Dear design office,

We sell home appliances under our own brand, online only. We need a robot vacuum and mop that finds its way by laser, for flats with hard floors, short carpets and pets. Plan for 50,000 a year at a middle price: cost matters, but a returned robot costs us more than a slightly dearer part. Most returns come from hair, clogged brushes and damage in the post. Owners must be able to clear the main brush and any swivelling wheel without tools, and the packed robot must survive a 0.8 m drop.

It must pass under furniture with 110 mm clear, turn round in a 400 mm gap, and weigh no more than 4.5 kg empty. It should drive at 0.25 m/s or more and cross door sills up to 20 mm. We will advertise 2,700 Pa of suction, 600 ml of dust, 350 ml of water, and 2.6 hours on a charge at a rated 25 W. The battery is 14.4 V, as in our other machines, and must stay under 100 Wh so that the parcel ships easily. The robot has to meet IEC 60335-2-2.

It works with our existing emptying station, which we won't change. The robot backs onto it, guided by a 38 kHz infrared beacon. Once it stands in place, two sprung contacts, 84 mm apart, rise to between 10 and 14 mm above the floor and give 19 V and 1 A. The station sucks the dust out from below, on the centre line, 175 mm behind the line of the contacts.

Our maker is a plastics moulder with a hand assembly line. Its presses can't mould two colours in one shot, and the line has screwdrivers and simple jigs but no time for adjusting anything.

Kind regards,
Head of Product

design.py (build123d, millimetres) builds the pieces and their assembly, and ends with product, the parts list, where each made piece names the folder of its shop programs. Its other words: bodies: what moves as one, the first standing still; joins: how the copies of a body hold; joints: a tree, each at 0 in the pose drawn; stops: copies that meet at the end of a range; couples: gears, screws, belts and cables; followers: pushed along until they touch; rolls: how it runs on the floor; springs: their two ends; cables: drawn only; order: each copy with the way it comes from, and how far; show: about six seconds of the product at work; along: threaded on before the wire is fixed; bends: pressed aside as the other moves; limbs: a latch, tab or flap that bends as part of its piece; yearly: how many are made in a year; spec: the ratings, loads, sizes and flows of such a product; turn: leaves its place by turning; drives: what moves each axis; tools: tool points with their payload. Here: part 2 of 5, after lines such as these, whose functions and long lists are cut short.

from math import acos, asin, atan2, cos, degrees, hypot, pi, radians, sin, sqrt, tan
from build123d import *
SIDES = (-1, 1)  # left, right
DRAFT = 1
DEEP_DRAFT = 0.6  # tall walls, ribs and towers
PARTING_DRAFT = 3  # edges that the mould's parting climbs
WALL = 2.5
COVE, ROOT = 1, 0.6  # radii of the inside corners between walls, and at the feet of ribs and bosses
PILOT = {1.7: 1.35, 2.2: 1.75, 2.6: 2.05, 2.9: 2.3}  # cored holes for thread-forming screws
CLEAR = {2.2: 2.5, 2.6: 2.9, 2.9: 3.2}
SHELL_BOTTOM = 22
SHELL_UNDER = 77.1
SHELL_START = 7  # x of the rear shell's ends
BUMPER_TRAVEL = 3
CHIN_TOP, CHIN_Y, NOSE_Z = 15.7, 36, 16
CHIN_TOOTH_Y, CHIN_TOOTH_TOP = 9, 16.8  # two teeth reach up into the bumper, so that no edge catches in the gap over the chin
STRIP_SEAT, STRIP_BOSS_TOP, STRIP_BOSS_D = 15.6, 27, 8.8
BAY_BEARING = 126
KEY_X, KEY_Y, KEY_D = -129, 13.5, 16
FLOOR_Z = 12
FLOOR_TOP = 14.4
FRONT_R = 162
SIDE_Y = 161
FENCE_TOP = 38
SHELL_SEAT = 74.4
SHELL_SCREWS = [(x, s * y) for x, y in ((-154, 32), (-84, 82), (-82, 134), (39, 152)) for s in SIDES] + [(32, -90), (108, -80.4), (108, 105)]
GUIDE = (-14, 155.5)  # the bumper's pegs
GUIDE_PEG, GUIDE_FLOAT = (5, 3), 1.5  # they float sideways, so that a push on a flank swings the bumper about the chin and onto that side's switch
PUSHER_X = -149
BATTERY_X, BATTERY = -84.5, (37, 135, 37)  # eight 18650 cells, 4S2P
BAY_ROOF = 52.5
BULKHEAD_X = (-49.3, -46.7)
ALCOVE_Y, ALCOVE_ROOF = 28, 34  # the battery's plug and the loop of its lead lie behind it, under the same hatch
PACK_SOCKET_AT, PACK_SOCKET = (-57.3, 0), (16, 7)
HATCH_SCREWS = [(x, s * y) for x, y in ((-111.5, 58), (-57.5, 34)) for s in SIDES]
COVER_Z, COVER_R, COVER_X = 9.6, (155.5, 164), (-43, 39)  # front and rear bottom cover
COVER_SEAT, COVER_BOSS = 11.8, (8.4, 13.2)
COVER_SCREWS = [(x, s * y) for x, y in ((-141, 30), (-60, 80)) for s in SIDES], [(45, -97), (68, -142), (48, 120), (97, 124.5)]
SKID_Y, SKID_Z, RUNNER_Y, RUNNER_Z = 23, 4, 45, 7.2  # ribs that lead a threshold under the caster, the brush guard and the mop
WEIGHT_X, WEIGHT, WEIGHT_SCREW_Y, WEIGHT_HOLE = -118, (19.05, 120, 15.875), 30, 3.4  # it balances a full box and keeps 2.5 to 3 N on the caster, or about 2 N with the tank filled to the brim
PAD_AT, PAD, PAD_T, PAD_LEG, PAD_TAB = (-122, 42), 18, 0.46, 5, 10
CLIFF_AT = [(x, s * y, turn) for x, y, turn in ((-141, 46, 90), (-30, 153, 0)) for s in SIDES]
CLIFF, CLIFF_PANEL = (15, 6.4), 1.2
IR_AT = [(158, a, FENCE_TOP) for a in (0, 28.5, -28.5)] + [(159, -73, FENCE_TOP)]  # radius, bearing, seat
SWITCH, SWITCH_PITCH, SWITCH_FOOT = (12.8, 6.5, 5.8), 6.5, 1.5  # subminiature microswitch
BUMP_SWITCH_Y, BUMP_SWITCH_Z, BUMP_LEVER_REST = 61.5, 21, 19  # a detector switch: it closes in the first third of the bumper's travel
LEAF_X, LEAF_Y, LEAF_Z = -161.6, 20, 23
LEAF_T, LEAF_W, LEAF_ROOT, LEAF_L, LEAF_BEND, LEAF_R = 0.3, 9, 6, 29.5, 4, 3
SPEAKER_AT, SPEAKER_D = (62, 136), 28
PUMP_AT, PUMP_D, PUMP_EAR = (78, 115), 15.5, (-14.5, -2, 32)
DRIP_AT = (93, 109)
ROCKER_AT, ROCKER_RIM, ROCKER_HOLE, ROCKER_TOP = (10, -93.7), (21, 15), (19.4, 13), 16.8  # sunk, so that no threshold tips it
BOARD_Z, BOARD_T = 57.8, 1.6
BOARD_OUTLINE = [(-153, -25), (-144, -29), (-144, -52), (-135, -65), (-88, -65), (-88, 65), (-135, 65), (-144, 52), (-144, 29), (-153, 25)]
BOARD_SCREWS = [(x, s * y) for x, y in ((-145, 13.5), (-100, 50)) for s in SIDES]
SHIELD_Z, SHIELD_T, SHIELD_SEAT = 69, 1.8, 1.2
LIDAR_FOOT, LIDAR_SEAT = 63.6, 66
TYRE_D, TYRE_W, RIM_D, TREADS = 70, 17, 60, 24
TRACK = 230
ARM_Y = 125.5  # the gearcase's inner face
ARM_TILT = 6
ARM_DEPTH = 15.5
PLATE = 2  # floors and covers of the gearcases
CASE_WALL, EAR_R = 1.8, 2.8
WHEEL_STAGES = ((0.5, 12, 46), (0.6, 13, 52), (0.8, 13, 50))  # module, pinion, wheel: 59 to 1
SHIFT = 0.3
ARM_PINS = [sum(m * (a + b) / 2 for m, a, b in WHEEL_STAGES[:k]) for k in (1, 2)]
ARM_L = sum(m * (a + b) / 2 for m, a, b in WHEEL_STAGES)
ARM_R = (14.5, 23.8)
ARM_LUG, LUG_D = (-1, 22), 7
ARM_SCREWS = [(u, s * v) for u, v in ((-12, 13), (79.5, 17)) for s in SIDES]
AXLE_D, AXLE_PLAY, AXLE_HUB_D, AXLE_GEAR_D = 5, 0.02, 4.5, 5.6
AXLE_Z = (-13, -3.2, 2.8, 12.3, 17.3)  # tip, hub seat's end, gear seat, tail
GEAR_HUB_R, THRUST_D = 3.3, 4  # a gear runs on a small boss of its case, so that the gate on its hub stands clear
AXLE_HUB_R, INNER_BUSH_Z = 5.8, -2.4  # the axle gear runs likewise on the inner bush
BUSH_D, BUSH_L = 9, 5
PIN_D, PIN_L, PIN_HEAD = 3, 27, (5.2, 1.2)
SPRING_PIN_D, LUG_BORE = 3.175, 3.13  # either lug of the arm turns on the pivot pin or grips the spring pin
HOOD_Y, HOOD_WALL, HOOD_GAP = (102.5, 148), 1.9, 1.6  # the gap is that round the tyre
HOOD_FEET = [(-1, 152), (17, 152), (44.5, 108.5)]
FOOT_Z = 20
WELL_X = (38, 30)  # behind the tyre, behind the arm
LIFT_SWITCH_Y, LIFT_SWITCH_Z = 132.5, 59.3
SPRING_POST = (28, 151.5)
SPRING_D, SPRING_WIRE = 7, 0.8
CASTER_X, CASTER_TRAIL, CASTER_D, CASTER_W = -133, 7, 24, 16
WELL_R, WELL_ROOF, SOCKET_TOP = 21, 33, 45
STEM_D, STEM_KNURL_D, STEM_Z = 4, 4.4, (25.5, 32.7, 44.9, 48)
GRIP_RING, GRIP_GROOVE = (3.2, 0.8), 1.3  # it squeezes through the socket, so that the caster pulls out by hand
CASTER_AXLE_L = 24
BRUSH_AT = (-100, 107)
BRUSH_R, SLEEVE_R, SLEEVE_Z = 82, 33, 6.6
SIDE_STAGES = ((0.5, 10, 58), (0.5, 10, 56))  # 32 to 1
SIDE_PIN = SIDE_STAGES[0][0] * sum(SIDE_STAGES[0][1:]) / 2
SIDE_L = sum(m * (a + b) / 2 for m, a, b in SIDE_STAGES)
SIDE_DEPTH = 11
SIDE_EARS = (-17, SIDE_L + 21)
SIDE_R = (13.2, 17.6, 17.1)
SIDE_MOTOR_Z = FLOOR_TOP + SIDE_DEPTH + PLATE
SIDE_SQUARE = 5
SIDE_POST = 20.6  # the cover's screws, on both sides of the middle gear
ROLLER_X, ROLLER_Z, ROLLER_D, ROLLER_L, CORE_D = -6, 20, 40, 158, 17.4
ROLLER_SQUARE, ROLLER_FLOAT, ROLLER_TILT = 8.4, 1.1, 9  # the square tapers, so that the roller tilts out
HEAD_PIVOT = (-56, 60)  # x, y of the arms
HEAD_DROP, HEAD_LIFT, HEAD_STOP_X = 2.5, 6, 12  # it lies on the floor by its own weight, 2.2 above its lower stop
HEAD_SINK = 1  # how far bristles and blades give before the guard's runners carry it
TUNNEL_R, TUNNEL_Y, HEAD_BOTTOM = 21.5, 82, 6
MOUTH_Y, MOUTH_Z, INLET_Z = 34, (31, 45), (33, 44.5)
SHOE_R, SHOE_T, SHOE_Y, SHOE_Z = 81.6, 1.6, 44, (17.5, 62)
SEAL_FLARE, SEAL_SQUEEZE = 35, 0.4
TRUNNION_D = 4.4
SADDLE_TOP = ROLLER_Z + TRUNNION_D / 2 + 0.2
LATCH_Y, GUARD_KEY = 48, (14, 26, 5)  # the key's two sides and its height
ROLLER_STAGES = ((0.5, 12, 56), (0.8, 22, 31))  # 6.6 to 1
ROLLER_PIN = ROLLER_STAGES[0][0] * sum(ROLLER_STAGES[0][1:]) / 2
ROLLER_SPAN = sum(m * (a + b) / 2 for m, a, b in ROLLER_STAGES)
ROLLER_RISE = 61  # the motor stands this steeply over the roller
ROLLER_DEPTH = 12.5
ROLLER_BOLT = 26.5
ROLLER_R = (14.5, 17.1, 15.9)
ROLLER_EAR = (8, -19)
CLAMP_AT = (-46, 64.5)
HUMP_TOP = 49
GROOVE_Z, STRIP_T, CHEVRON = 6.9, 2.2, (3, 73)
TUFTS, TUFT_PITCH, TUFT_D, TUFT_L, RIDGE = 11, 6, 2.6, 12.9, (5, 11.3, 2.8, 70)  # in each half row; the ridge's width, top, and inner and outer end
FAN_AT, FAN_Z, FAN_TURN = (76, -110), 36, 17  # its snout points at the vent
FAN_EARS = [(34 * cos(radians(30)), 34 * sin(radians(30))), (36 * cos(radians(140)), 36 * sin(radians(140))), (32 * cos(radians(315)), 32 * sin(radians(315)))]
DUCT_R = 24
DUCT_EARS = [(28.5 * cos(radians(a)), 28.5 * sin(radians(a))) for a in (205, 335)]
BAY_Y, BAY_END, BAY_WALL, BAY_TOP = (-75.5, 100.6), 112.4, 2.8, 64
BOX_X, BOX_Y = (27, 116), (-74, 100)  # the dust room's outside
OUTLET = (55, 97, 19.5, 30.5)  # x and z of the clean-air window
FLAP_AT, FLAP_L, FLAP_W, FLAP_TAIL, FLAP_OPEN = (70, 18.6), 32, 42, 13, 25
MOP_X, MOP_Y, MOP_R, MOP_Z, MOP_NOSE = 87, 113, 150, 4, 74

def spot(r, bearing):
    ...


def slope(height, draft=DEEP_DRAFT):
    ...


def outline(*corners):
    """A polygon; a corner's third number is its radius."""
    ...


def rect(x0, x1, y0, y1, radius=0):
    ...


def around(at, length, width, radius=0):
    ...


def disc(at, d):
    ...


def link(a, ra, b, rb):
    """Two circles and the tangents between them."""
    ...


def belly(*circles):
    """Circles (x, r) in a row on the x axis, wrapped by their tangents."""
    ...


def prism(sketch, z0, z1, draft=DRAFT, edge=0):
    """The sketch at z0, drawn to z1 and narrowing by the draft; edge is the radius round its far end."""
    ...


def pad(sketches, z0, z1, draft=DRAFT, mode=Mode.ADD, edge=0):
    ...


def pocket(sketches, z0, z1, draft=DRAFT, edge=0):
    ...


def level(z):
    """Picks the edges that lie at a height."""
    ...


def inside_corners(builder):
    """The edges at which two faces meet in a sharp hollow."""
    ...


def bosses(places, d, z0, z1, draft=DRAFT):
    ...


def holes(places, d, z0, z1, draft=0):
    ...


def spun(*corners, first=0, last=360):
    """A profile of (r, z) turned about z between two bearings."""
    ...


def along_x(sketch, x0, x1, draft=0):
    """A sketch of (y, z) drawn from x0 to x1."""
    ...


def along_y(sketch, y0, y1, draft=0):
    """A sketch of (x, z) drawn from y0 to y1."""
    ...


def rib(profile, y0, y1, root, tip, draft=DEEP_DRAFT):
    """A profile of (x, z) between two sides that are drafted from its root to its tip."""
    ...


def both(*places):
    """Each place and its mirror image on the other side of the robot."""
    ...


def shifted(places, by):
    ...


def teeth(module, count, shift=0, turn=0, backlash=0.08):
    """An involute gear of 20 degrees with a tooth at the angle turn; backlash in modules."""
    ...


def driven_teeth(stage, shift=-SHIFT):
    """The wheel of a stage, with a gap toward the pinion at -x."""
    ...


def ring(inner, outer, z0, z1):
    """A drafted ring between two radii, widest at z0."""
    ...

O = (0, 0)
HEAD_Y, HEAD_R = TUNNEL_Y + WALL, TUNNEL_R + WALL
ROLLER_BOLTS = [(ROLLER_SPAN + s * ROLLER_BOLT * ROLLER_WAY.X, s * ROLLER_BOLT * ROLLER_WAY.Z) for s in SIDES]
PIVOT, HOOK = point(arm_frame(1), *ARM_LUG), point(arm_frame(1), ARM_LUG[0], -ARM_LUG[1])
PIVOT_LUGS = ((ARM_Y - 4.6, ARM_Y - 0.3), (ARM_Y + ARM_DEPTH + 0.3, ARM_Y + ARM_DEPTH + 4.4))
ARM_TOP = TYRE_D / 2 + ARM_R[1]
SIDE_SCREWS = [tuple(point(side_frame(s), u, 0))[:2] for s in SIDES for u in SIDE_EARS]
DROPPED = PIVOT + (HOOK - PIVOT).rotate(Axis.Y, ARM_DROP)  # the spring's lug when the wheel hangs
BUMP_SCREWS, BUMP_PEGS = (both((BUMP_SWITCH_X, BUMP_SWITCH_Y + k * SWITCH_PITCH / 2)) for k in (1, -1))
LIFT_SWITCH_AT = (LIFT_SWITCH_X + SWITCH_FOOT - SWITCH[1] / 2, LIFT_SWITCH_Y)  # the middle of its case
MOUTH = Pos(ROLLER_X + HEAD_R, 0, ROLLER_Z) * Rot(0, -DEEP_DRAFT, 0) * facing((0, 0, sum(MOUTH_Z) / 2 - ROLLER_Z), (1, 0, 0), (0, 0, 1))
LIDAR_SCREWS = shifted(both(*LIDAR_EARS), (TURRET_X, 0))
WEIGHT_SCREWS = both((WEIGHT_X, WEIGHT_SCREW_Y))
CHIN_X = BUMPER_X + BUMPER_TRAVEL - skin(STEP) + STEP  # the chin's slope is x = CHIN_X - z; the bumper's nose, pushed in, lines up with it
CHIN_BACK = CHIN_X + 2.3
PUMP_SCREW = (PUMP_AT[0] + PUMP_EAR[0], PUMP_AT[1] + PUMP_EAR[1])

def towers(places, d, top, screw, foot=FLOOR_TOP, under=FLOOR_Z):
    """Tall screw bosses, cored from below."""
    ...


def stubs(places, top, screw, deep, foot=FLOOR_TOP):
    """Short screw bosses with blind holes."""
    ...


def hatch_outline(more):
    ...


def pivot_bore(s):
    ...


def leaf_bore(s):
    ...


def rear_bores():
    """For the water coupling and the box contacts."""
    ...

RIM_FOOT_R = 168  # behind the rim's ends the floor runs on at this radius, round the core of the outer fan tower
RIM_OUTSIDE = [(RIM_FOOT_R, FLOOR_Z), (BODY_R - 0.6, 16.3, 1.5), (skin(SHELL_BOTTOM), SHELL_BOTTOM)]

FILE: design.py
def make_chassis():
    bay = lambda more: around((BATTERY_X, 0), BATTERY[0] + 1.4 + 2 * more, BATTERY[1] + 1.4 + 2 * more, 2 + more)
    caster = (CASTER_X, 0)
    with BuildPart() as chassis:
        # floor, with the black rim of the rear half
        with BuildSketch(Plane.XY.offset(FLOOR_Z)):
            Circle(FRONT_R)
            add(rect(-54, SHELL_START + 8, -SIDE_Y, SIDE_Y, 3))
        extrude(amount=FLOOR_TOP - FLOOR_Z)
        rear = prism(rect(SHELL_START, 200, -200, 200), FLOOR_Z, SHELL_BOTTOM + 3, DEEP_DRAFT)
        rim = ((150, FLOOR_Z), *RIM_OUTSIDE, (171.6, SHELL_BOTTOM), (171.4, 17.3), (167.2, FLOOR_TOP), (150, FLOOR_TOP))
        add([spun(*rim, first=a, last=b) & rear for a, b in ((85, BAY_BEARING - 0.3), (360.3 - BAY_BEARING, 275))])
        add(prism(disc(O, 2 * RIM_FOOT_R), FLOOR_Z, FLOOR_TOP, 0) & rear)
        add([spun((170.5, 16), (172.1, 16), (172.05, SHELL_BOTTOM + 2.5), (170.7, SHELL_BOTTOM + 2.5), first=a, last=a + 9) for a in (94, 257)])  # locate the shell
        pocket(rect(BAY_END, 200, -200, 200), SHELL_BOTTOM + 1, FLOOR_Z - 1, DEEP_DRAFT)
        # fence behind the bumper, with the seats of the leaves
        add(spun((FRONT_R - 2.4, FLOOR_TOP), (FRONT_R, FLOOR_TOP), (FRONT_R - 0.3, FENCE_TOP), (FRONT_R - 2.1, FENCE_TOP), first=-25, last=25) & prism(rect(-200, 0, -54, 54), FLOOR_TOP, FENCE_TOP))
        for s in SIDES:
            add(along_x(outline((s * (LEAF_Y - 6), FLOOR_Z), (s * (LEAF_Y + 5.7), FLOOR_Z), (s * (LEAF_Y + 5.4), LEAF_Z + 5), (s * (LEAF_Y - 5.7), LEAF_Z + 5)), LEAF_X, LEAF_X + 2))
            pad(rect(LEAF_X - 0.9, LEAF_X + 1, s * (LEAF_Y - 5), s * (LEAF_Y + 5)), FLOOR_Z, LEAF_Z - LEAF_W / 2 - 0.1, DEEP_DRAFT)  # keeps the leaf level
            pad(rect(LEAF_X + 1.5, LEAF_X + 8.6, s * LEAF_Y - 2.1, s * LEAF_Y + 2.1), FLOOR_TOP, LEAF_Z + 2.5, DEEP_DRAFT)
        # battery bay and caster well, open below
        pad(hatch_outline(2), FLOOR_TOP, FLOOR_TOP + 1.8, 0)
        pad(bay(WALL), FLOOR_TOP, BAY_ROOF + WALL, DEEP_DRAFT)
        fillet(inside_corners(chassis).filter_by(level(FLOOR_TOP + 1.8)), COVE)
        pad(rect(BATTERY_X, BULKHEAD_X[1], -ALCOVE_Y - WALL, ALCOVE_Y + WALL), FLOOR_TOP, ALCOVE_ROOF + WALL, DEEP_DRAFT)
        bosses([caster], 2 * (WELL_R + WALL), FLOOR_TOP, WELL_ROOF + WALL)
        bosses([caster], 8.6, WELL_ROOF + WALL, SOCKET_TOP)
        bosses(HATCH_SCREWS, 6, FLOOR_TOP, FLOOR_Z + 10.4)
        bosses(BOARD_SCREWS[2:], 6.2, BAY_ROOF + WALL, BOARD_Z)
        bosses(LIDAR_SCREWS[:2], 6.2, BAY_ROOF + WALL, LIDAR_FOOT)
        # bulkheads
        pad(rect(*BULKHEAD_X, -56, 56), FLOOR_TOP, 44, DEEP_DRAFT)
        pad([rect(-80.4, -78, s * 82, s * 134) for s in SIDES], FLOOR_TOP, FENCE_TOP, DEEP_DRAFT)
        fillet(inside_corners(chassis).filter_by(lambda e: e.length > 50 and e.center().Z > FLOOR_TOP + 1 and e.center().X < 0), ROOT)
        # the box's bay: side walls, rear walls with a lead-in for the gasket, guide rails, and the sill of the air duct
        (left, right), behind = BAY_Y, FAN_AT[0] + DUCT_R + 0.3
        pad([rect(BOX_X[0], FAN_AT[0] - DUCT_R - 0.3, left - BAY_WALL, left), rect(WELL_X[0] + 3.4, BAY_END, right, right + BAY_WALL), rect(BAY_END - BAY_WALL, BAY_END, right, 127),
             outline((behind, left), (behind, left - BAY_WALL), (BAY_END - BAY_WALL, left - BAY_WALL), (BAY_END - BAY_WALL, -127), (BAY_END, -127), (BAY_END, left - 1.4), (BAY_END - 5, left))], FLOOR_TOP, BAY_TOP, DEEP_DRAFT)
        fillet(inside_corners(chassis).filter_by(level(FLOOR_TOP)).filter_by(lambda e: e.length > 20 and e.center().X < BAY_END - 1), ROOT)
        pad([rect(BOX_X[0] + 1, BAY_END - 5.5, left - 0.01, BOX_Y[0] + 0.35), rect(WELL_X[0] + 4, BAY_END - 1, BOX_Y[1] - 0.35, right + 0.1)], FLOOR_TOP, FLOOR_TOP + 1.7, 0)
        pad(rect(FAN_AT[0] - DUCT_R + WALL + 0.1, FAN_AT[0] + DUCT_R - WALL - 0.1, left - BAY_WALL, left), FLOOR_TOP, OUTLET[2], DEEP_DRAFT)
        # wheel modules: pivot lugs and spring posts
        pad([rect(PIVOT.X - 4.5, PIVOT.X + 4.5, s * y0, s * y1, 1) for y0, y1 in PIVOT_LUGS for s in SIDES], FLOOR_TOP, PIVOT.Z + 4.4, DEEP_DRAFT)
        bosses(both(SPRING_POST), 6.6, FLOOR_TOP, HOOK.Z - 0.5, DEEP_DRAFT)
        bosses(both(SPRING_POST), 3.4, HOOK.Z - 0.5, HOOK.Z + 6)
        pad([rect(x, x + 10, y - 1.2, y + 1.2) for x, y in both(SPRING_POST)], FLOOR_TOP, HOOK.Z - 3, DEEP_DRAFT)
        holes(both(SPRING_POST), 4, FLOOR_Z, HOOK.Z - 8, DEEP_DRAFT)
        # saddles of the brush head
        x, y = HEAD_PIVOT
        pad([rect(x - 4.6, CLAMP_AT[0], s * (y + 2.5), s * (y + 6.5)) for s in SIDES], FLOOR_TOP, SADDLE_TOP)
        r = TRUNNION_D / 2 + 0.15
        add([along_y(link((x, ROLLER_Z + 0.15), r, (x, ROLLER_Z + 5), r + 0.1), s * y, s * (y + 8)) for s in SIDES], mode=Mode.SUBTRACT)
        # seats of the speaker, the pump and the switches; the bumper's stops; the water's nipple
        add([ring(SPEAKER_D / 2 + 0.15, SPEAKER_D / 2 + 1.6, FLOOR_TOP, FLOOR_TOP + 3).moved(Pos(*SPEAKER_AT)), ring(PUMP_D / 2 + 0.1, PUMP_D / 2 + 1.8, FLOOR_TOP, FLOOR_TOP + 6).moved(Pos(*PUMP_AT))])
        pad(around(ROCKER_AT, ROCKER_RIM[0] + 5.4, ROCKER_RIM[1] + 1.2).moved(Pos(0, -0.4)), FLOOR_TOP, ROCKER_TOP, 0)
        pad([rect(PUSHER_X + BUMPER_TRAVEL - slope(STRIP_BOSS_TOP - FLOOR_TOP), x, y - 1.4, y + 1.4) for x, y in BUMP_SCREWS], FLOOR_TOP, BUMP_SWITCH_Z, DEEP_DRAFT)
        stubs(BUMP_SCREWS, BUMP_SWITCH_Z, 1.7, 5)
        bosses(BUMP_PEGS, 3.4, FLOOR_TOP, BUMP_SWITCH_Z)
        bosses(BUMP_PEGS, 1.9, BUMP_SWITCH_Z, BUMP_SWITCH_Z + 3, 0)
        bosses([DRIP_AT], 3.7, FLOOR_TOP, FLOOR_TOP + 7)
        # screw bosses
        towers(SHELL_SCREWS, 8.4, SHELL_SEAT, 2.9)
        towers(BOARD_SCREWS[:2], 6.8, BOARD_Z, 2.6, WELL_ROOF + WALL, WELL_ROOF - COVE)
        towers(LIDAR_SCREWS[2:], 6.6, LIDAR_FOOT, 2.6)
        towers(WEIGHT_SCREWS, 7.2, WELL_ROOF + WALL, 2.9)
        towers([spot(r, a) for r, a, z in IR_AT], 6.6, FENCE_TOP, 2.2)
        for r, a, z in IR_AT:  # teeth that aim the sensor
            pad([Rot(0, 0, a) * around((-r, s * 2.1), 1.3, 1.3) for s in SIDES], z, z + 1.2, 0)
        towers([PUMP_SCREW], 6.6, PUMP_EAR[2], 2.6)
        fillet(inside_corners(chassis).filter_by(lambda e: e.is_closed and 3.2 < e.radius < 4.4), ROOT)
        towers(shifted(FAN_EARS, FAN_AT), 6.6, FAN_Z - 2, 2.6)
        stubs(SIDE_SCREWS, SIDE_MOTOR_Z - PLATE, 2.6, 9)
        stubs(both(*HOOD_FEET) + shifted(DUCT_EARS, FAN_AT), FOOT_Z, 2.6, 6.8)
        stubs(both(CLAMP_AT), SADDLE_TOP, 2.6, 7)
        bosses(sum(COVER_SCREWS, []), COVER_BOSS[0] + 2.6, FLOOR_TOP, FLOOR_TOP + 1, 0)
        bosses(sum(COVER_SCREWS, []), 6, FLOOR_TOP, COVER_SEAT + 8.7)
        holes(sum(COVER_SCREWS, []), COVER_BOSS[0] + 0.3, FLOOR_Z, COVER_BOSS[1])
        holes(sum(COVER_SCREWS, []), PILOT[2.6], FLOOR_Z, COVER_SEAT + 7.2)
        # rooms and openings
        pocket(hatch_outline(0.2), FLOOR_Z, FLOOR_Z + PLATE, 0)
        pocket(bay(0), FLOOR_Z + PLATE, BAY_ROOF, DEEP_DRAFT, COVE)
        pocket(rect(BATTERY_X, BULKHEAD_X[0], -ALCOVE_Y, ALCOVE_Y), FLOOR_Z + PLATE, ALCOVE_ROOF, DEEP_DRAFT, COVE)
        pocket(around(PACK_SOCKET_AT, *PACK_SOCKET[::-1]), ALCOVE_ROOF, ALCOVE_ROOF + WALL, 0)
        holes(HATCH_SCREWS, PILOT[2.6], FLOOR_Z, FLOOR_Z + 8.8)
        holes(BOARD_SCREWS[2:] + LIDAR_SCREWS[:2], PILOT[2.6], BAY_ROOF, LIDAR_FOOT)
        pocket(disc(caster, 2 * WELL_R), FLOOR_Z, WELL_ROOF, edge=COVE)
        holes([caster], STEM_D + 0.15, WELL_ROOF, SOCKET_TOP)
        holes([caster], STEM_D + 1, WELL_ROOF, WELL_ROOF + 1, 25)
        inner, outer = HOOD_Y[0] + HOOD_WALL, HOOD_Y[1] - WALL
        wells = [outline(*[(x, s * y) for x, y in ((-WELL_X[0], inner), (WELL_X[0], inner), (WELL_X[0], ARM_Y - 0.5), (WELL_X[1], ARM_Y - 0.5), (WELL_X[1], outer), (-52, outer), (-52, ARM_Y - 1), (-WELL_X[0], ARM_Y - 1))][::s]) for s in SIDES]
        pocket([*wells, rect(ROLLER_X - 29, ROLLER_X + 30, -TUNNEL_Y - 4, HOOD_Y[0] - 0.7, 2), rect(FLAP_AT[0] - FLAP_L - 4, FLAP_AT[0] + 2, -25, 25, 4),
                *[around(p, PAD - 0.08, PAD_TAB) for p in both(PAD_AT)], *[Pos(x, y) * Rot(0, 0, turn) * around(O, *CLIFF) for x, y, turn in CLIFF_AT],
                rect(ROCKER_AT[0] - ROCKER_RIM[0] / 2 - 0.3, ROCKER_AT[0] + ROCKER_RIM[0] / 2 + 0.3, ROCKER_AT[1] - ROCKER_RIM[1] / 2 - 0.2, -TUNNEL_Y),
                *[rect(x - GUIDE_PEG[0] / 2, x + GUIDE_PEG[0] / 2 + BUMPER_TRAVEL + 0.3, y - GUIDE_PEG[1] / 2 - GUIDE_FLOAT, y + GUIDE_PEG[1] / 2 + GUIDE_FLOAT) for x, y in both(GUIDE)]], FLOOR_Z, FLOOR_TOP, 0)
        pocket([Pos(x, y) * Rot(0, 0, turn) * around(O, CLIFF[0] + 2.4, CLIFF[1]) for x, y, turn in CLIFF_AT], FLOOR_Z, FLOOR_TOP - CLIFF_PANEL, 0)
        pocket(around(ROCKER_AT, *ROCKER_HOLE), FLOOR_TOP, ROCKER_TOP, 0)
        holes(both(BRUSH_AT), 12, FLOOR_Z, FLOOR_TOP)
        holes(shifted([O, *[spot(4.6, a) for a in range(0, 360, 60)], *[spot(9.2, a) for a in range(0, 360, 30)]], SPEAKER_AT), 3, FLOOR_Z, FLOOR_TOP)
        holes([DRIP_AT], 1.4, FLOOR_Z, FLOOR_TOP + 7)
        add([*map(pivot_bore, SIDES), *map(leaf_bore, SIDES), *rear_bores()], mode=Mode.SUBTRACT)
    return chassis.part


def make_battery_hatch():
    with BuildPart() as hatch:
        pad(hatch_outline(0), FLOOR_Z, FLOOR_Z + PLATE, 0)
        holes(HATCH_SCREWS, CLEAR[2.6], FLOOR_Z, FLOOR_Z + PLATE)
    return hatch.part


def make_counterweight():
    """Its origin is the middle of its underside."""
    with BuildPart() as bar:
        pad(around(O, *WEIGHT[:2]), 0, WEIGHT[2], 0)
        holes(both((0, WEIGHT_SCREW_Y)), WEIGHT_HOLE, 0, WEIGHT[2])
    return bar.part


def runners(y, *profile):
    """A pair of ribs under a bottom cover."""
    return [rib(outline(*profile), s * (y - 0.9), s * (y + 0.9), COVER_Z, 0) for s in SIDES]


def bottom_cover(radius, x0, x1, screws, *openings):
    with BuildPart() as cover:
        bosses([O], 2 * radius, FLOOR_Z, COVER_Z, 20)
        pad(rect(x0, x1, -200, 200), FLOOR_Z, COVER_Z, DRAFT, Mode.INTERSECT)
        pocket(list(openings), COVER_Z, FLOOR_Z, 0)
        bosses(screws, COVER_BOSS[0], FLOOR_Z, COVER_BOSS[1])
        holes(screws, 5.4, COVER_Z, COVER_SEAT)
        holes(screws, CLEAR[2.6], COVER_Z, COVER_BOSS[1])
    return cover.part


def make_front_cover():
    cliffs = [rect(-160, x + 4.5, y - 9, y + 9, 2) for x, y, turn in CLIFF_AT[:2]]
    back, edge = CHIN_BACK, COVER_X[0]
    chin = outline((CHIN_X - COVER_Z, COVER_Z), (-148, COVER_Z), (-148, FLOOR_Z), (back - FLOOR_Z, FLOOR_Z), (back - CHIN_TOP, CHIN_TOP), (CHIN_X - CHIN_TOP, CHIN_TOP))
    tooth = outline((CHIN_X - CHIN_TOP, CHIN_TOP), (back - CHIN_TOP, CHIN_TOP), (back - CHIN_TOOTH_TOP, CHIN_TOOTH_TOP), (CHIN_X - CHIN_TOOTH_TOP, CHIN_TOOTH_TOP))
    with BuildPart() as cover:
        add(bottom_cover(COVER_R[0], -200, edge, COVER_SCREWS[0], hatch_outline(0.5), *cliffs,
                         *[around(p, PAD + 1, PAD - 3, 2) for p in both(PAD_AT)], *[disc(p, 14) for p in both(BRUSH_AT)], *[rect(-54, -30, s * (ARM_Y - 2), s * 160, 2) for s in SIDES]))
        add([rib(chin, -CHIN_Y, CHIN_Y, CHIN_TOP, COVER_Z), *[along_y(tooth, s * CHIN_TOOTH_Y - 1, s * CHIN_TOOTH_Y + 1) for s in SIDES]])
        holes([(CASTER_X, 0)], 2 * WELL_R + 1, COVER_Z, FLOOR_Z)
        add(runners(SKID_Y, (CASTER_X - 27, COVER_Z), (CASTER_X - 8, SKID_Z, 8), (CASTER_X + 2, SKID_Z, 8), (CASTER_X + 18, COVER_Z)))
        add(runners(RUNNER_Y, (edge - 16, COVER_Z), (edge - 5, RUNNER_Z, 8), (edge - 0.6, RUNNER_Z), (edge - 0.2, COVER_Z)))
        pocket([around(p, PAD + 2, PAD + 1, 1) for p in both(PAD_AT)], FLOOR_Z, FLOOR_Z - 0.5, 0)  # it holds the charging pads by their edges
    return cover.part


def make_rear_cover():
    edge = COVER_X[1]
    port = rect(edge - 10, FLAP_AT[0] + 3, -26, 26, 4)
    with BuildPart() as cover:
        add(bottom_cover(COVER_R[1], edge, BAY_END, COVER_SCREWS[1], port, disc(SPEAKER_AT, SPEAKER_D - 4), disc(DRIP_AT, 5)))
        add(along_y(outline((edge, COVER_Z), (edge + 2.8, COVER_Z), (edge, FLOOR_Z - 0.6)), -200, 200), mode=Mode.SUBTRACT)  # lead-in
        add(runners(RUNNER_Y, (MOP_NOSE - 18, COVER_Z), (MOP_NOSE - 7, RUNNER_Z, 8), (MOP_NOSE - 2.6, RUNNER_Z), (MOP_NOSE - 1, COVER_Z)))
    return cover.part


def cut_sheet(shape, thickness, *windows):
    """A flat piece from a steel-rule die."""
    with BuildPart() as sheet:
        pad(shape, 0, thickness, 0)
        if windows:
            pocket(list(windows), 0, thickness, 0)
    return sheet.part


def make_battery_pad():
    return cut_sheet(around(O, 30, 110, 3), 2)


def make_charging_pad():
    """Its face lies on z = 0; two tabs stand up in the floor."""
    t, x = PAD_T, PAD / 2
    with BuildPart() as contact:
        add(along_y(outline((-x, PAD_LEG), (-x, 0, 2 * t), (x, 0, 2 * t), (x, PAD_LEG), (x - t, PAD_LEG), (x - t, t, t), (t - x, t, t), (t - x, PAD_LEG)), -PAD_TAB / 2, PAD_TAB / 2))
        pad(around(O, PAD - 3, PAD, 1.5), 0, t, 0)
    return contact.part


def make_bumper_leaf():
    """The root lies on z = 0 round its screw; the blade runs along x and bends up."""
    a, t = radians(LEAF_BEND), LEAF_T
    on = lambda r, run=0: (LEAF_ROOT + r * sin(a) + run * cos(a), t + LEAF_R - r * cos(a) + run * sin(a))
    with BuildPart() as leaf:
        with BuildSketch(Plane.XZ):
            with BuildLine():
                Polyline((LEAF_ROOT, 0), (-LEAF_ROOT, 0), (-LEAF_ROOT, t), (LEAF_ROOT, t))
                RadiusArc((LEAF_ROOT, t), on(LEAF_R), -LEAF_R)
                Polyline(on(LEAF_R), on(LEAF_R, LEAF_L), on(LEAF_R + t, LEAF_L), on(LEAF_R + t))
                RadiusArc(on(LEAF_R + t), (LEAF_ROOT, 0), LEAF_R + t)
            make_face()
        extrude(amount=LEAF_W / 2, both=True)
        holes([O], CLEAR[2.2], 0, t)
    return leaf.part


def make_main_board():
    with BuildPart() as board:
        pad(outline(*BOARD_OUTLINE), 0, BOARD_T, 0)
        holes(BOARD_SCREWS, 3.2, 0, BOARD_T)
    return board.part


def make_board_shield():
    """It keeps dust and drips off the board, and stands on the board's four screws."""
    (x0, y0), (x1, y1) = BOARD_SCREWS[1], BOARD_SCREWS[3]
    foot, top = BOARD_Z + BOARD_T, SHIELD_Z + SHIELD_T
    plan = lambda m: outline(*[(x, s * y, 4) for s in SIDES for x, y in ((x0 - m, y0 + m), (-134 - m / 2, y0 + 8 + m), (-134 - m / 2, y1 + m), (x1 + m, y1 + m))[::-s]])
    with BuildPart() as shield:
        pad(plan(4.6), top, SHIELD_Z, 0)
        bosses(BOARD_SCREWS, 8.4, SHIELD_Z, foot)
        holes(BOARD_SCREWS, 5.6, top, foot + SHIELD_SEAT, DRAFT)
        holes(BOARD_SCREWS, CLEAR[2.6], foot, top)
        holes(both((KEY_X, KEY_Y)), 5, SHIELD_Z, top)
    return shield.part


def make_caster_fork():
    foot, roof = CASTER_D / 2 - 4.5, STEM_Z[0] + 0.5
    cheek = link((CASTER_TRAIL, CASTER_D / 2), 4.5, (CASTER_TRAIL - 3, roof + 2), 10)
    with BuildPart() as fork:
        bosses([O], 2 * WELL_R - 2, roof, roof + PLATE, 0)
        add(spun((WELL_R - 3, roof), (WELL_R - 1, roof), (WELL_R - 1.6, FLOOR_Z + 0.5), (WELL_R - 2.8, FLOOR_Z + 0.5)) & prism(rect(-30, 3, -30, 30), roof, FLOOR_Z))
        add([along_y(cheek, 0, s * 15) & prism(rect(-15, 20, s * (CASTER_W / 2 + 0.3), s * 12), roof, foot - 1, DEEP_DRAFT) for s in SIDES])
        bosses([O], 9, roof + PLATE, WELL_ROOF)
        fillet(inside_corners(fork).filter_by(lambda e: e.length > 3), COVE)
        holes([O], STEM_KNURL_D - 0.08, roof, WELL_ROOF)
        add(caster_bore(), mode=Mode.SUBTRACT)
    return fork.part


def caster_bore():
    return along_y(disc((CASTER_TRAIL, CASTER_D / 2), 2.94), -12.3, 12.3)


def make_caster_wheel():
    r, w = CASTER_D / 2, CASTER_W / 2
    with BuildPart() as wheel:
        add(spun((1.6, -w), (r - 0.6, -w, 1.5), (r, 0), (r - 0.6, w, 1.5), (1.6, w)))
        add([ring(3.4, r - 2.6, s * w, s * 1.1) for s in SIDES], mode=Mode.SUBTRACT)
    return wheel.part


def stem_profile():
    foot, collar, groove, top = (z - STEM_Z[0] for z in STEM_Z)
    knurl, r = STEM_KNURL_D / 2, STEM_D / 2 - 0.02
    return (0, foot), (knurl, foot), (knurl, collar - 0.2), (r, collar), (r, groove), (GRIP_RING[0] / 2, groove), (GRIP_RING[0] / 2, groove + GRIP_GROOVE), (r, groove + GRIP_GROOVE), (r, top - 0.3), (r - 0.3, top), (0, top)


def make_caster_stem():
    with BuildPart() as stem:
        add(spun(*stem_profile()))
    return stem.part


# ---- Wheel modules. Case and cover are symmetric, so that one pair serves both sides

PIN_BORE, PIN_SEAT, PIN_FLOOR = 2.15, 2.04, 0.9  # a gear on its 2 mm pin; the pin lies in blind holes of case and cover

MOTOR_385 = dict(d=27.7, length=37.8, boss=(10, 2), screws=(8, 2.5), shaft=(2.3, 12))
MOTOR_370 = dict(d=24.4, length=30.8, boss=(6.4, 1.5), screws=(8.5, 2), shaft=(2, 8))
PINION_Z, PINION_L = 2.4, 4.6
MOTOR_PINION_BORE, SIDE_PINION_BORE = 2.36, 2.03  # bonded with retaining compound: 7 times the stall torque, and no load on the motor's bearings


def gearcase(circles, depth, motor, widest):
    """A tray with a motor's face on its floor, drafted from its rim or from its floor."""
    pad(belly(*circles), widest, depth - widest)
    pocket(belly(*[(x, r - CASE_WALL) for x, r in circles]), depth, PLATE, edge=CASE_WALL / 2)
    holes([O], motor["boss"][0] + 0.1, 0, PLATE)
    holes(both((0, motor["screws"][0])), motor["screws"][1] + 0.3, 0, PLATE)


def pin_caps(places, face, pin):
    """Blind seats in a cover for pins of this length."""
    bosses(places, 4.8, face + PLATE, PIN_FLOOR + pin + 1.3, 10)
    holes(places, PIN_SEAT, 0, PIN_FLOOR + pin + 0.1)


def ear(at, root, r=EAR_R):
    return link(at, r, root, r)


def arm_ears():
    return [ear((u, v), ((0 if u < 0 else ARM_L) * 0.15 + u * 0.85, v * 0.85), 2.6) for u, v in ARM_SCREWS]


ARM_CIRCLES = ((0, ARM_R[0]), (ARM_L, ARM_R[1]))


def make_wheel_case():
    lugs, axle = both(ARM_LUG), (ARM_L, 0)
    with BuildPart() as case:
        bosses(lugs, LUG_D, ARM_DEPTH, 0, DEEP_DRAFT)
        pad([rect(u - 1.6, u + 1.6, v * 0.6, v) for u, v in lugs], ARM_DEPTH, 0, DEEP_DRAFT)
        gearcase(ARM_CIRCLES, ARM_DEPTH, MOTOR_385, ARM_DEPTH)
        bosses([axle], BUSH_D + 4, 0, PLATE - BUSH_L)
        add(ring(18, 19.4, 0, -4).moved(Pos(*axle)))  # labyrinth against hair
        fillet(inside_corners(case).filter_by(level(0)), ROOT)
        fillet(inside_corners(case), COVE)
        add([prism(e, ARM_DEPTH, ARM_DEPTH - 6) - prism(belly(*[(x, r - 1) for x, r in ARM_CIRCLES]), ARM_DEPTH, 0) for e in arm_ears()])
        holes([axle], BUSH_D - 0.06, PLATE - BUSH_L, PLATE)
        bosses([(ARM_PINS[0], 0)], THRUST_D, PLATE, PLATE + 0.8)
        holes([(u, 0) for u in ARM_PINS], PIN_SEAT, PIN_FLOOR, ARM_DEPTH)
        holes(lugs, LUG_BORE, 0, ARM_DEPTH)
        holes(lugs, LUG_BORE + 0.03, ARM_DEPTH / 2, ARM_DEPTH)  # two core pins meet in the middle
        holes(ARM_SCREWS, PILOT[2.2], ARM_DEPTH - 6, ARM_DEPTH)
    return case.part


def make_wheel_cover():
    axle, top = (ARM_L, 0), ARM_DEPTH + PLATE
    with BuildPart() as cover:
        pad([belly(*ARM_CIRCLES), *arm_ears()], ARM_DEPTH, top, 0)
        bosses([axle], BUSH_D + 4, ARM_DEPTH, top - BUSH_L)
        bosses([axle], BUSH_D + 4, top, top + 1.4)  # backs the bush and shuts out dust
        holes([axle], BUSH_D - 0.06, top - BUSH_L, top)
        bosses([(ARM_PINS[1], 0)], THRUST_D, ARM_DEPTH, ARM_DEPTH - 0.5)
        pin_caps([(u, 0) for u in ARM_PINS], ARM_DEPTH, 16)
        holes(ARM_SCREWS, CLEAR[2.2], ARM_DEPTH, top)
    return cover.part


def hollow_web(stage, hub_r, z0, z1):
    """The recess between a wheel's hub and its rim."""
    add(ring(hub_r, stage[0] * (stage[2] / 2 - 1.55) - 1.8, z0, z1), mode=Mode.SUBTRACT)


def make_first_gear():
    a, b = WHEEL_STAGES[:2]
    with BuildPart() as gear:
        pad(driven_teeth(a), 3, 7.3, 0)
        pad(teeth(b[0], b[1], SHIFT), 7.3, ARM_DEPTH - 0.25, 0)
        hollow_web(a, GEAR_HUB_R, 3, 5.2)
        holes([O], PIN_BORE, 0, ARM_DEPTH)
    return gear.part


def make_second_gear():
    a, b = WHEEL_STAGES[1:]
    with BuildPart() as gear:
        pad(teeth(b[0], b[1], SHIFT), PLATE + 0.25, 10.2, 0)
        pad(driven_teeth(a), 10.2, 14.8, 0)
        hollow_web(a, GEAR_HUB_R, 14.8, 12.3)
        holes([O], PIN_BORE, 0, ARM_DEPTH)
    return gear.part


def make_axle_gear():
    with BuildPart() as gear:
        pad(driven_teeth(WHEEL_STAGES[2]), 2.8, 9.8, 0)
        hollow_web(WHEEL_STAGES[2], AXLE_HUB_R, 2.8, 5.1)
        hollow_web(WHEEL_STAGES[2], AXLE_HUB_R, 9.8, 7.5)
        bosses([O], 9.6, 9.8, AXLE_Z[3])
        holes([O], AXLE_GEAR_D - 0.08, 0, ARM_DEPTH)
        holes([O], AXLE_GEAR_D + 0.3, AXLE_Z[3], AXLE_Z[2] + 6.8, 2)
    return gear.part


def pinion(stage, bore):
    with BuildPart() as gear:
        pad(teeth(stage[0], stage[1], SHIFT), 0, PINION_L, 0)
        holes([O], bore, 0, PINION_L)
        holes([O], bore + 0.21, PINION_L, PINION_L - 0.2, 45)
    return gear.part


def make_motor_pinion():
    return pinion(WHEEL_STAGES[0], MOTOR_PINION_BORE)


def axle_profile():
    tip, hub, low, high, tail = AXLE_Z
    a, b, r = AXLE_HUB_D / 2, AXLE_GEAR_D / 2, AXLE_D / 2 - AXLE_PLAY
    return (0, tip), (a - 0.4, tip), (a, tip + 0.4), (a, hub), (r, hub + 0.3), (r, low), (b, low + 0.4), (b, high - 0.4), (r, high), (r, tail - 0.4), (r - 0.4, tail), (0, tail)


def make_axle():
    with BuildPart() as axle:
        add(spun(*axle_profile()))
    return axle.part


def headed_pin(length, d=PIN_D):
    """The head stands on z = 0; a knurl stands 0.15 over the shank where it is gripped."""
    r = d / 2
    with BuildPart() as pin:
        add(spun((0, -length), (r - 0.3, -length), (r, 0.6 - length), (r, 0), (PIN_HEAD[0] / 2, 0), (PIN_HEAD[0] / 2, PIN_HEAD[1], 0.4), (0, PIN_HEAD[1])))
    return pin.part


def make_pivot_pin():
    return headed_pin(PIN_L)


def make_spring_pin():
    return headed_pin(PIN_L, SPRING_PIN_D)


def make_caster_axle():
    return headed_pin(CASTER_AXLE_L)


TYRE_Z = (TRACK / 2 - ARM_Y - TYRE_W / 2, TRACK / 2 - ARM_Y + TYRE_W / 2)


def rim_keys():
    return [prism(Rot(0, 0, a) * rect(RIM_D / 2 - 1.5, RIM_D / 2 + 1.1, -1.2, 1.2), TYRE_Z[1], TYRE_Z[0], DEEP_DRAFT) for a in range(30, 390, 60)]


def make_wheel_hub():
    (low, high), r = TYRE_Z, RIM_D / 2
    with BuildPart() as hub:
        add(spun((0, low), (r - 0.1, low), (r + 0.1, high), (r - 1.7, high), (r - 2.1, low + PLATE), (4.7, low + PLATE), (4.4, AXLE_Z[1]), (0, AXLE_Z[1])))
        pad([Rot(0, 0, a) * rect(4, r - 1, -0.8, 0.8) for a in range(0, 360, 60)], low + PLATE, -6, DEEP_DRAFT)
        fillet(inside_corners(hub).filter_by(lambda e: e.center().Z < -7), COVE)
        add(rim_keys())
        holes([O], AXLE_HUB_D - 0.04, low, AXLE_Z[1])
        holes([O], AXLE_HUB_D + 0.8, low, AXLE_Z[0] + 1.4, DRAFT)
        holes([O], AXLE_HUB_D + 0.6, AXLE_Z[1], AXLE_Z[1] - 1, 15)
    return hub.part


def make_tyre():
    """Vulcanised onto the hub, so that it runs at the size of its mould."""
    (low, high), r = TYRE_Z, TYRE_D / 2
    notch = lambda k: Rot(0, 0, 360 * k / TREADS + ARM_TILT) * outline((r - 2, -1), (r + 1, -1.7), (r + 1, 1.7), (r - 2, 1))
    with BuildPart() as tyre:
        add(spun((RIM_D / 2 - 0.1, low), (r - 1, low), (r, low + 1), (r, high - 1), (r - 1, high), (RIM_D / 2 + 0.1, high)))
        add(rim_keys(), mode=Mode.SUBTRACT)
        pocket([notch(k + 0.25) for k in range(TREADS)], low, low + TYRE_W / 2 - 0.6, 0)
        pocket([notch(k + 0.75) for k in range(TREADS)], high, high - TYRE_W / 2 + 0.6, 0)
    return tyre.part


HOOD_FRONT = (-32.3, DROPPED.X + sqrt((LUG_D / 2) ** 2 - (ARM_TOP - DROPPED.Z) ** 2) - slope(ARM_TOP - FLOOR_TOP, PARTING_DRAFT))  # x of its feet, beside the tyre and beside the arm


def hood_feet():
    return [link(p, 3.4, (p[0], HOOD_Y[1] - 1), 3.4) for p in HOOD_FEET[:2]] + [link(HOOD_FEET[2], 3.4, (WELL_X[0], HOOD_FEET[2][1]), 3.4)]


def make_right_wheel_hood():
    """Its roof stops the arm going up, and the roof's front edge stops it going down."""
    (inner, outer), (front, edge), top = HOOD_Y, HOOD_FRONT, TYRE_D + 3
    block = lambda x0, x1, y0, y1, z: prism(rect(x0, x1, y0, y1), FLOOR_TOP, z, DEEP_DRAFT) & prism(rect(x0, 200, 0, 200), FLOOR_TOP, z, PARTING_DRAFT)
    arched = lambda block, r: block.fillet(r, [block.edges().group_by(Axis.Z)[-1].sort_by(Axis.X)[-1]])
    (x, y), (wide, thick) = LIFT_SWITCH_AT, SWITCH[1:]
    with BuildPart() as hood:
        add(arched(block(front, WELL_X[0] + WALL, inner, ARM_Y + 1.9, top), 28))
        add(block(edge, WELL_X[1] + WALL, ARM_Y - 0.3, outer, ARM_TOP + WALL))
        fillet(inside_corners(hood), COVE)
        pad(hood_feet(), FOOT_Z, FOOT_Z + PLATE, 0)
        add(arched(prism(rect(front + 4.3, WELL_X[0], inner + HOOD_WALL, ARM_Y + 0.2), FLOOR_TOP, TYRE_D + HOOD_GAP, DEEP_DRAFT), 26.5), mode=Mode.SUBTRACT)
        pocket([rect(-50, WELL_X[1], inner + HOOD_WALL, outer - WALL)], FLOOR_TOP, ARM_TOP, DEEP_DRAFT)
        fillet(inside_corners(hood).filter_by(lambda e: e.length > 15), COVE)
        # the lift switch stands upright; the spring's lug meets its roller in the last 3 degrees of the drop
        pad(rect(x - wide / 2, x + 8.8, y - 4.6, y + 4.6), ARM_TOP, LIFT_SWITCH_Z - 1.2, 0)
        pad(rect(x - wide / 2 - 1.6, x + wide / 2 + 1.6, ARM_Y + 0.6, y + 4.6), ARM_TOP + WALL, LIFT_SWITCH_Z + 8)
        pocket(around((x, y), wide - 0.08, thick - 0.08), LIFT_SWITCH_Z + 3, LIFT_SWITCH_Z, 0)
        pocket(around((x, y), wide + 0.3, thick + 0.3), LIFT_SWITCH_Z + 8, LIFT_SWITCH_Z + 3)
        pocket(rect(x, x + 7.4, y - 1.3, y + 1.3), LIFT_SWITCH_Z + 8, LIFT_SWITCH_Z)
        pocket(rect(-50, x - wide / 2 + 0.3, y - 2.2, y + 2.2), LIFT_SWITCH_Z + 8, LIFT_SWITCH_Z - 1.2)
        pad([around((u, v), 5, 1.5) for u in (-8, 16) for v in (136.6, 145.6)], ARM_TOP + WALL, SHELL_UNDER - 2)  # cable forks
        holes(HOOD_FEET, CLEAR[2.6], FOOT_Z, FOOT_Z + PLATE)
    return hood.part


def make_left_wheel_hood():
    return mirror(make_right_wheel_hood(), Plane.XZ)


def coil(d, wire, length):
    with BuildPart() as spring:
        bosses([O], d, 0, length, 0)
        holes([O], d - 2 * wire, 0, length)
    return spring.part


SPRING_X = (HOOK.X + PIN_HEAD[0] / 2, SPRING_POST[0] - 2.85)


def make_wheel_spring():
    return coil(SPRING_D, SPRING_WIRE, SPRING_X[1] - SPRING_X[0])


# ---- Side brush drives

SIDE_CIRCLES = tuple(zip((0, SIDE_PIN, SIDE_L), SIDE_R))
SIDE_PIN_Z = -4
SIDE_POSTS = both((SIDE_PIN, SIDE_POST))
SIDE_SLEEVE = SIDE_MOTOR_Z - SLEEVE_Z - 3.8  # where the cover's bearing ends


def make_side_case():
    with BuildPart() as case:
        pad([ear((SIDE_EARS[0], 0), O, 3.4), ear((SIDE_EARS[1], 0), (SIDE_L, 0), 3.4), ear(*SIDE_POSTS)], 0, PLATE, 0)
        gearcase(SIDE_CIRCLES, SIDE_DEPTH, MOTOR_370, 0)
        bosses([(SIDE_PIN, 0), (SIDE_L, 0)], 5, 0, SIDE_PIN_Z - 1.2)
        bosses([(SIDE_PIN, 0)], THRUST_D, PLATE, PLATE + 0.5)
        holes([(SIDE_PIN, 0), (SIDE_L, 0)], PIN_SEAT, SIDE_PIN_Z, SIDE_DEPTH)
        holes([(u, 0) for u in SIDE_EARS], CLEAR[2.6], 0, PLATE)
        holes(SIDE_POSTS, CLEAR[2.2], 0, PLATE)
    return case.part


def make_side_cover():
    with BuildPart() as cover:
        pad([belly(*SIDE_CIRCLES), ear(*SIDE_POSTS)], SIDE_DEPTH, SIDE_DEPTH + PLATE, 0)
        bosses(SIDE_POSTS, 5.2, SIDE_DEPTH, PLATE)
        holes(SIDE_POSTS, PILOT[2.2], PLATE, PLATE + 5.2)
        bosses([(SIDE_L, 0)], 11.7, SIDE_DEPTH + PLATE, SIDE_SLEEVE)
        holes([(SIDE_L, 0)], 8.2, SIDE_DEPTH, SIDE_SLEEVE)
        holes([(SIDE_PIN, 0)], PIN_SEAT, SIDE_DEPTH, SIDE_PIN_Z + 16.1)
    return cover.part


def make_side_pinion():
    return pinion(SIDE_STAGES[0], SIDE_PINION_BORE)


def make_side_gear():
    a, b = SIDE_STAGES
    with BuildPart() as gear:
        pad(driven_teeth(a), 2.7, 5.6, 0)
        pad(teeth(b[0], b[1], SHIFT), 5.6, SIDE_DEPTH - 0.2, 0)
        hollow_web(a, GEAR_HUB_R, 2.7, 3.9)
        holes([O], PIN_BORE, 0, SIDE_DEPTH)
    return gear.part


def make_brush_gear():
    tip = SIDE_MOTOR_Z - SLEEVE_Z - 0.2
    with BuildPart() as gear:
        pad(driven_teeth(SIDE_STAGES[1]), 6.6, 10.2, 0)
        hollow_web(SIDE_STAGES[1], 3, 6.6, 8.4)
        bosses([O], 11, 10.2, SIDE_DEPTH - 0.1, 0)
        bosses([O], 8, SIDE_DEPTH - 0.1, SIDE_SLEEVE + 0.3, DEEP_DRAFT)
        pad(around(O, SIDE_SQUARE, SIDE_SQUARE), SIDE_SLEEVE + 0.3, tip, 0)
        holes([O], PIN_BORE, 0, SIDE_PIN_Z + 16.2)
        holes([O], PILOT[2.6], tip - 7, tip)
    return gear.part


# ---- Brush head. The housing's origin lies on the roller's axis

ROLLER_CIRCLES = tuple(zip((0, ROLLER_PIN, ROLLER_SPAN), ROLLER_R))
ROLLER_BOSS_D = 24.6
HEAD_FOOT = HEAD_BOTTOM - ROLLER_Z
CATCH_X = HEAD_R + 1.2
LATCH_W, LATCH_BARB = 9.2, (-0.7, 0.47)  # the barb's crest
GUARD_FRONT, GUARD_NOSE = -CATCH_X - 1.8, (COVER_X[0] + 2 - ROLLER_X, COVER_Z - ROLLER_Z)
END_CAP_W, END_CAP_TOP = 14, 7


def arch(r, foot):
    with BuildSketch() as sketch:
        with BuildLine():
            Polyline((-r, 0), (-foot, HEAD_FOOT), (foot, HEAD_FOOT), (r, 0))
            ThreePointArc((r, 0), (0, r), (-r, 0))
        make_face()
    return along_y(sketch.sketch, -HEAD_Y, HEAD_Y)


def mouth_bore():
    return along_x(rect(-MOUTH_Y, MOUTH_Y, MOUTH_Z[0] - ROLLER_Z, MOUTH_Z[1] - ROLLER_Z, 3), TUNNEL_R - 0.8, HEAD_R + 1)


def drive_bores():
    return [along_y(disc(O, ROLLER_BOSS_D + 0.2), TUNNEL_Y - 0.5, HEAD_Y + 1), *[along_y(disc((s * ROLLER_BOLT, 0), PILOT[2.6]), HEAD_Y - 7, HEAD_Y + 1) for s in SIDES]]


def end_cap_notch():
    return along_y(rect(-END_CAP_W / 2 - 0.15, END_CAP_W / 2 + 0.15, HEAD_FOOT - 1, END_CAP_TOP + 0.1), -HEAD_Y - 1, 0.5 - TUNNEL_Y)


def guard_key(more, top):
    """It stands in the front wall only, so that the guard goes on one way round."""
    return prism(rect(-HEAD_R + 0.3 - 5 * more, -TUNNEL_R - 0.3 + 5 * more, GUARD_KEY[0] - more, GUARD_KEY[1] + more), HEAD_FOOT, HEAD_FOOT + top)


def make_brush_housing():
    pivot, y = HEAD_PIVOT[0] - ROLLER_X, HEAD_PIVOT[1]
    rest = (FLOOR_TOP - ROLLER_Z + 18 * sin(radians(HEAD_DROP))) / cos(radians(HEAD_DROP))
    with BuildPart() as housing:
        add(arch(HEAD_R, HEAD_R - 0.2))
        pad(rect(-4, HEAD_R, -MOUTH_Y - 4.6, MOUTH_Y + 4.6), 0, HUMP_TOP - ROLLER_Z, DEEP_DRAFT)  # throws the dirt to the mouth
        fillet(inside_corners(housing).sort_by(Axis.X)[0], COVE)
        for s in SIDES:
            side = lambda x0, x1: rect(x0, x1, s * (y - 1.5), s * (y + 1.5))
            add(along_y(outline((pivot - 3.5, 0), (-TUNNEL_R + 3, 0), (-TUNNEL_R + 3, 12), (pivot - 3.3, 3.5)), 0, s * 80) & prism(side(-60, 0), 0, 13))
            add(along_y(disc((pivot, 0), TRUNNION_D), s * (y - 1.5), s * (y + 7)))
            pad(side(pivot + 12, pivot + 18), 0, rest)  # meets the chassis when the robot is lifted
            pad([rect(k * TUNNEL_R, k * CATCH_X, s * (LATCH_Y - 6), s * (LATCH_Y + 6)) for k in SIDES], 0, HEAD_FOOT, DEEP_DRAFT)  # the guard's catches
            add(along_y(link((s * ROLLER_BOLT, 0), 2.8, (s * (HEAD_R - 2), 0), 2.8), HEAD_Y - 8.2, HEAD_Y))
        add(arch(TUNNEL_R, TUNNEL_R + 0.2) & prism(rect(-30, 30, -TUNNEL_Y - 0.3, TUNNEL_Y + 0.3), HEAD_FOOT, HEAD_R, DEEP_DRAFT), mode=Mode.SUBTRACT)
        fillet(inside_corners(housing).filter_by(lambda e: TUNNEL_Y - 1 < abs(e.center().Y) < TUNNEL_Y + 1 and abs(e.center().X) < TUNNEL_R + 1), ROOT)
        pocket(rect(-4 + WALL, TUNNEL_R, -MOUTH_Y - 2.4, MOUTH_Y + 2.4), 0, HUMP_TOP - ROLLER_Z - WALL, DEEP_DRAFT, COVE)
        add([mouth_bore(), *drive_bores(), end_cap_notch(), guard_key(0.2, GUARD_KEY[2] + 0.2)], mode=Mode.SUBTRACT)
    return housing.part


def make_brush_guard():
    """Four latches hold it on the housing; their ramps let go at a pull of about 20 N. Its nose lifts the head over a threshold."""
    low, front, (nose, tip) = HEAD_FOOT - PLATE, GUARD_FRONT, GUARD_NOSE
    runner = outline((front + 2, low), (-10, HEAD_SINK - ROLLER_Z, 20), (10, HEAD_SINK - ROLLER_Z, 20), (CATCH_X - 2, low))
    latch = lambda k: outline(*[(k * (CATCH_X + x), z) for x, z in ((0.25, HEAD_FOOT), (1.8, HEAD_FOOT), (1.4, 3.6), (0.4, 3.6), (LATCH_BARB[0], 0.9), LATCH_BARB, (0.1, -0.03))][::k])
    with BuildPart() as guard:
        add(rib(outline((front, HEAD_FOOT), (nose, tip), (nose + 0.1, tip - 1.5), (front, low), (CATCH_X + 1.8, low), (CATCH_X + 1.8, HEAD_FOOT)), -HEAD_Y, HEAD_Y - 0.2, tip, low))
        add([guard_key(0, GUARD_KEY[2]), *[rib(runner, s * (TUNNEL_Y - 2), s * TUNNEL_Y, low, -ROLLER_Z) for s in SIDES]])
        pocket(rect(-16.5, 16.5, -ROLLER_L / 2 + 2, ROLLER_L / 2 - 2, 2), low, HEAD_FOOT, 0)
        pocket([rect(k * (CATCH_X - 2), k * (CATCH_X + 0.25), s * (LATCH_Y - 5), s * (LATCH_Y + 5)) for k in SIDES for s in SIDES], low, HEAD_FOOT, 0)
        add([rib(latch(k), s * LATCH_Y - LATCH_W / 2, s * LATCH_Y + LATCH_W / 2, HEAD_FOOT, 4, PARTING_DRAFT) for k in SIDES for s in SIDES])
        pad([rect(k * (TUNNEL_R - 1.6), k * TUNNEL_R, s * (TUNNEL_Y - 12), s * (TUNNEL_Y + 0.1)) for k in SIDES for s in SIDES], HEAD_FOOT, HEAD_FOOT + 2.5)  # locate it
    return guard.part


LIP = [(0, 0), (5, 0), (5, -0.8), (0.2, -4), (-1, -4)]
LIP_L = 150


def make_floor_lip():
    with BuildPart() as lip:
        add(along_y(outline(*LIP[::-1]), -LIP_L / 2, LIP_L / 2))
    return lip.part


def make_pivot_clamp():
    reach = CLAMP_AT[0] - HEAD_PIVOT[0] + 4.5
    with BuildPart() as clamp:
        pad(outline((-reach - 1.6, -2.7), (3.4, -2.7, 1.5), (3.4, 2.7, 1.5), (-reach - 1.6, 2.7)), 0, PLATE, 0)
        pad(rect(1 - reach, -3.2, -0.7, 0.7), PLATE, PLATE + 2)
        pad(rect(-reach - 1.6, -reach - 0.15, -2.7, 2.7), 0, -2, 0)  # hangs over the saddle's end, so that it can't turn
        holes([O], CLEAR[2.6], 0, PLATE)
    return clamp.part


def swing(r):
    """All that lies within r of the brush head's pivots."""
    return along_y(disc((HEAD_PIVOT[0], ROLLER_Z), 2 * r), -80, 80)


def make_mouth_seal():
    """A flared rubber lip that slides on the box's inlet shoe; suction draws it tight."""
    w, h = 2 * MOUTH_Y, MOUTH_Z[1] - MOUTH_Z[0]
    with BuildPart() as seal:
        pad(around(O, h + 4, w + 4, 5), 0, 9, -SEAL_FLARE)
        pocket(around(O, h + 3.7, w + 3.7, 4.85), 1.2, 9, -SEAL_FLARE)
        pocket(around(O, h, w, 3), 0, 1.2, 0)
        add(MOUTH.inverse() * swing(SHOE_R + SEAL_SQUEEZE), mode=Mode.INTERSECT)
    return seal.part


def roller_ears():
    return [ear(p, (ROLLER_SPAN, 0)) for p in ROLLER_BOLTS] + [ear(ROLLER_EAR, (ROLLER_EAR[0] + 2, -10), 2.6)]


def make_roller_case():
    out = (ROLLER_SPAN, 0)
    with BuildPart() as case:
        bosses(ROLLER_BOLTS, 5.9, ROLLER_DEPTH, 0, DEEP_DRAFT)
        pad([link(p, 1.4, out, 1.4) for p in ROLLER_BOLTS], ROLLER_DEPTH, 0, DEEP_DRAFT)
        pad(roller_ears()[2], ROLLER_DEPTH, ROLLER_DEPTH - 6)
        gearcase(ROLLER_CIRCLES, ROLLER_DEPTH, MOTOR_385, ROLLER_DEPTH)
        bosses([out], ROLLER_BOSS_D, 0, -4.2)
        holes([out], 21.06, -3, PLATE)  # a 6801 bearing is bonded in, between this shoulder and the gear's
        holes([out], 18.4, -4.2, -3)
        bosses([(ROLLER_PIN, 0)], THRUST_D, PLATE, PLATE + 0.8)
        holes([(ROLLER_PIN, 0)], PIN_SEAT, PIN_FLOOR, ROLLER_DEPTH)
        holes(ROLLER_BOLTS, CLEAR[2.6] + 0.2, ROLLER_DEPTH, 0, DEEP_DRAFT)
        holes([ROLLER_EAR], PILOT[2.2], ROLLER_DEPTH - 6, ROLLER_DEPTH)
    return case.part


def make_roller_cover():
    top = ROLLER_DEPTH + PLATE
    with BuildPart() as cover:
        pad([belly(*ROLLER_CIRCLES), *roller_ears()], ROLLER_DEPTH, top, 0)
        holes([(ROLLER_SPAN, 0)], 8.2, ROLLER_DEPTH, top)
        pin_caps([(ROLLER_PIN, 0)], ROLLER_DEPTH, 14)
        holes(ROLLER_BOLTS, CLEAR[2.6], ROLLER_DEPTH, top)
        holes([ROLLER_EAR], CLEAR[2.2], ROLLER_DEPTH, top)
    return cover.part


def make_roller_gear():
    a, b = ROLLER_STAGES
    with BuildPart() as gear:
        pad(driven_teeth(a), 3, 6.5, 0)
        pad(teeth(b[0], b[1]), 6.5, ROLLER_DEPTH - 0.2, 0)
        add([ring(3, 6, ROLLER_DEPTH, 6.5), ring(GEAR_HUB_R, 11.4, 3, 4.5)], mode=Mode.SUBTRACT)
        holes([O], PIN_BORE, 0, ROLLER_DEPTH)
    return gear.part


def make_drive_gear():
    shoulder = ROLLER_L / 2 + ROLLER_FLOAT - HEAD_Y
    with BuildPart() as gear:
        pad(driven_teeth(ROLLER_STAGES[1], 0), 7.3, ROLLER_DEPTH - 0.3, 0)
        add(ring(5, 9.6, ROLLER_DEPTH, 9.5), mode=Mode.SUBTRACT)
        bosses([O], 8, ROLLER_DEPTH - 0.3, ROLLER_DEPTH + PLATE, 0)
        bosses([O], 12.9, 7.3, PLATE, DEEP_DRAFT)
        bosses([O], 12.04, PLATE, PLATE - 3, 0)  # seat of the bearing
        bosses([O], 11.96, PLATE - 3, shoulder, DEEP_DRAFT)
        pad(Rot(0, 0, -ROLLER_RISE) * around(O, ROLLER_SQUARE, ROLLER_SQUARE, 0.8), shoulder, shoulder - 6.3, 4)
        holes([O], 5.2, shoulder - 6.3, ROLLER_DEPTH + PLATE, DEEP_DRAFT)
    return gear.part


def chevron(t):
    """A V-shaped strip along the roller."""
    side, half = CHEVRON
    return outline((-side - t / 2, -half), (t / 2 - side, -half), (side + t / 2, 0), (t / 2 - side, half), (-side - t / 2, half), (side - t / 2, 0))


def tuft_seats():
    """The floors of the holes, in two V-shaped rows between the blades; every tip lies on the roller's diameter."""
    side, half = CHEVRON
    row = [(side * (1 - 2 * y / half), s * y) for s in SIDES for y in (RIDGE[2] + TUFT_PITCH * (k + 0.6) for k in range(TUFTS))]
    return [Rot(0, a, 0) * Pos(u, y, sqrt(ROLLER_D ** 2 / 4 - u * u) - TUFT_L) for a in (90, 270) for u, y in row]


def core_bores():
    """The drive square, and the long bore with the seat of a 695 bearing."""
    end = ROLLER_L / 2
    return [along_y(around(O, ROLLER_SQUARE + 0.6, ROLLER_SQUARE + 0.6), end, end - 18, DRAFT), along_y(disc(O, 11.8), -end + 4, end - 20, DEEP_DRAFT).fuse(along_y(disc(O, 12.96), -end, -end + 4))]
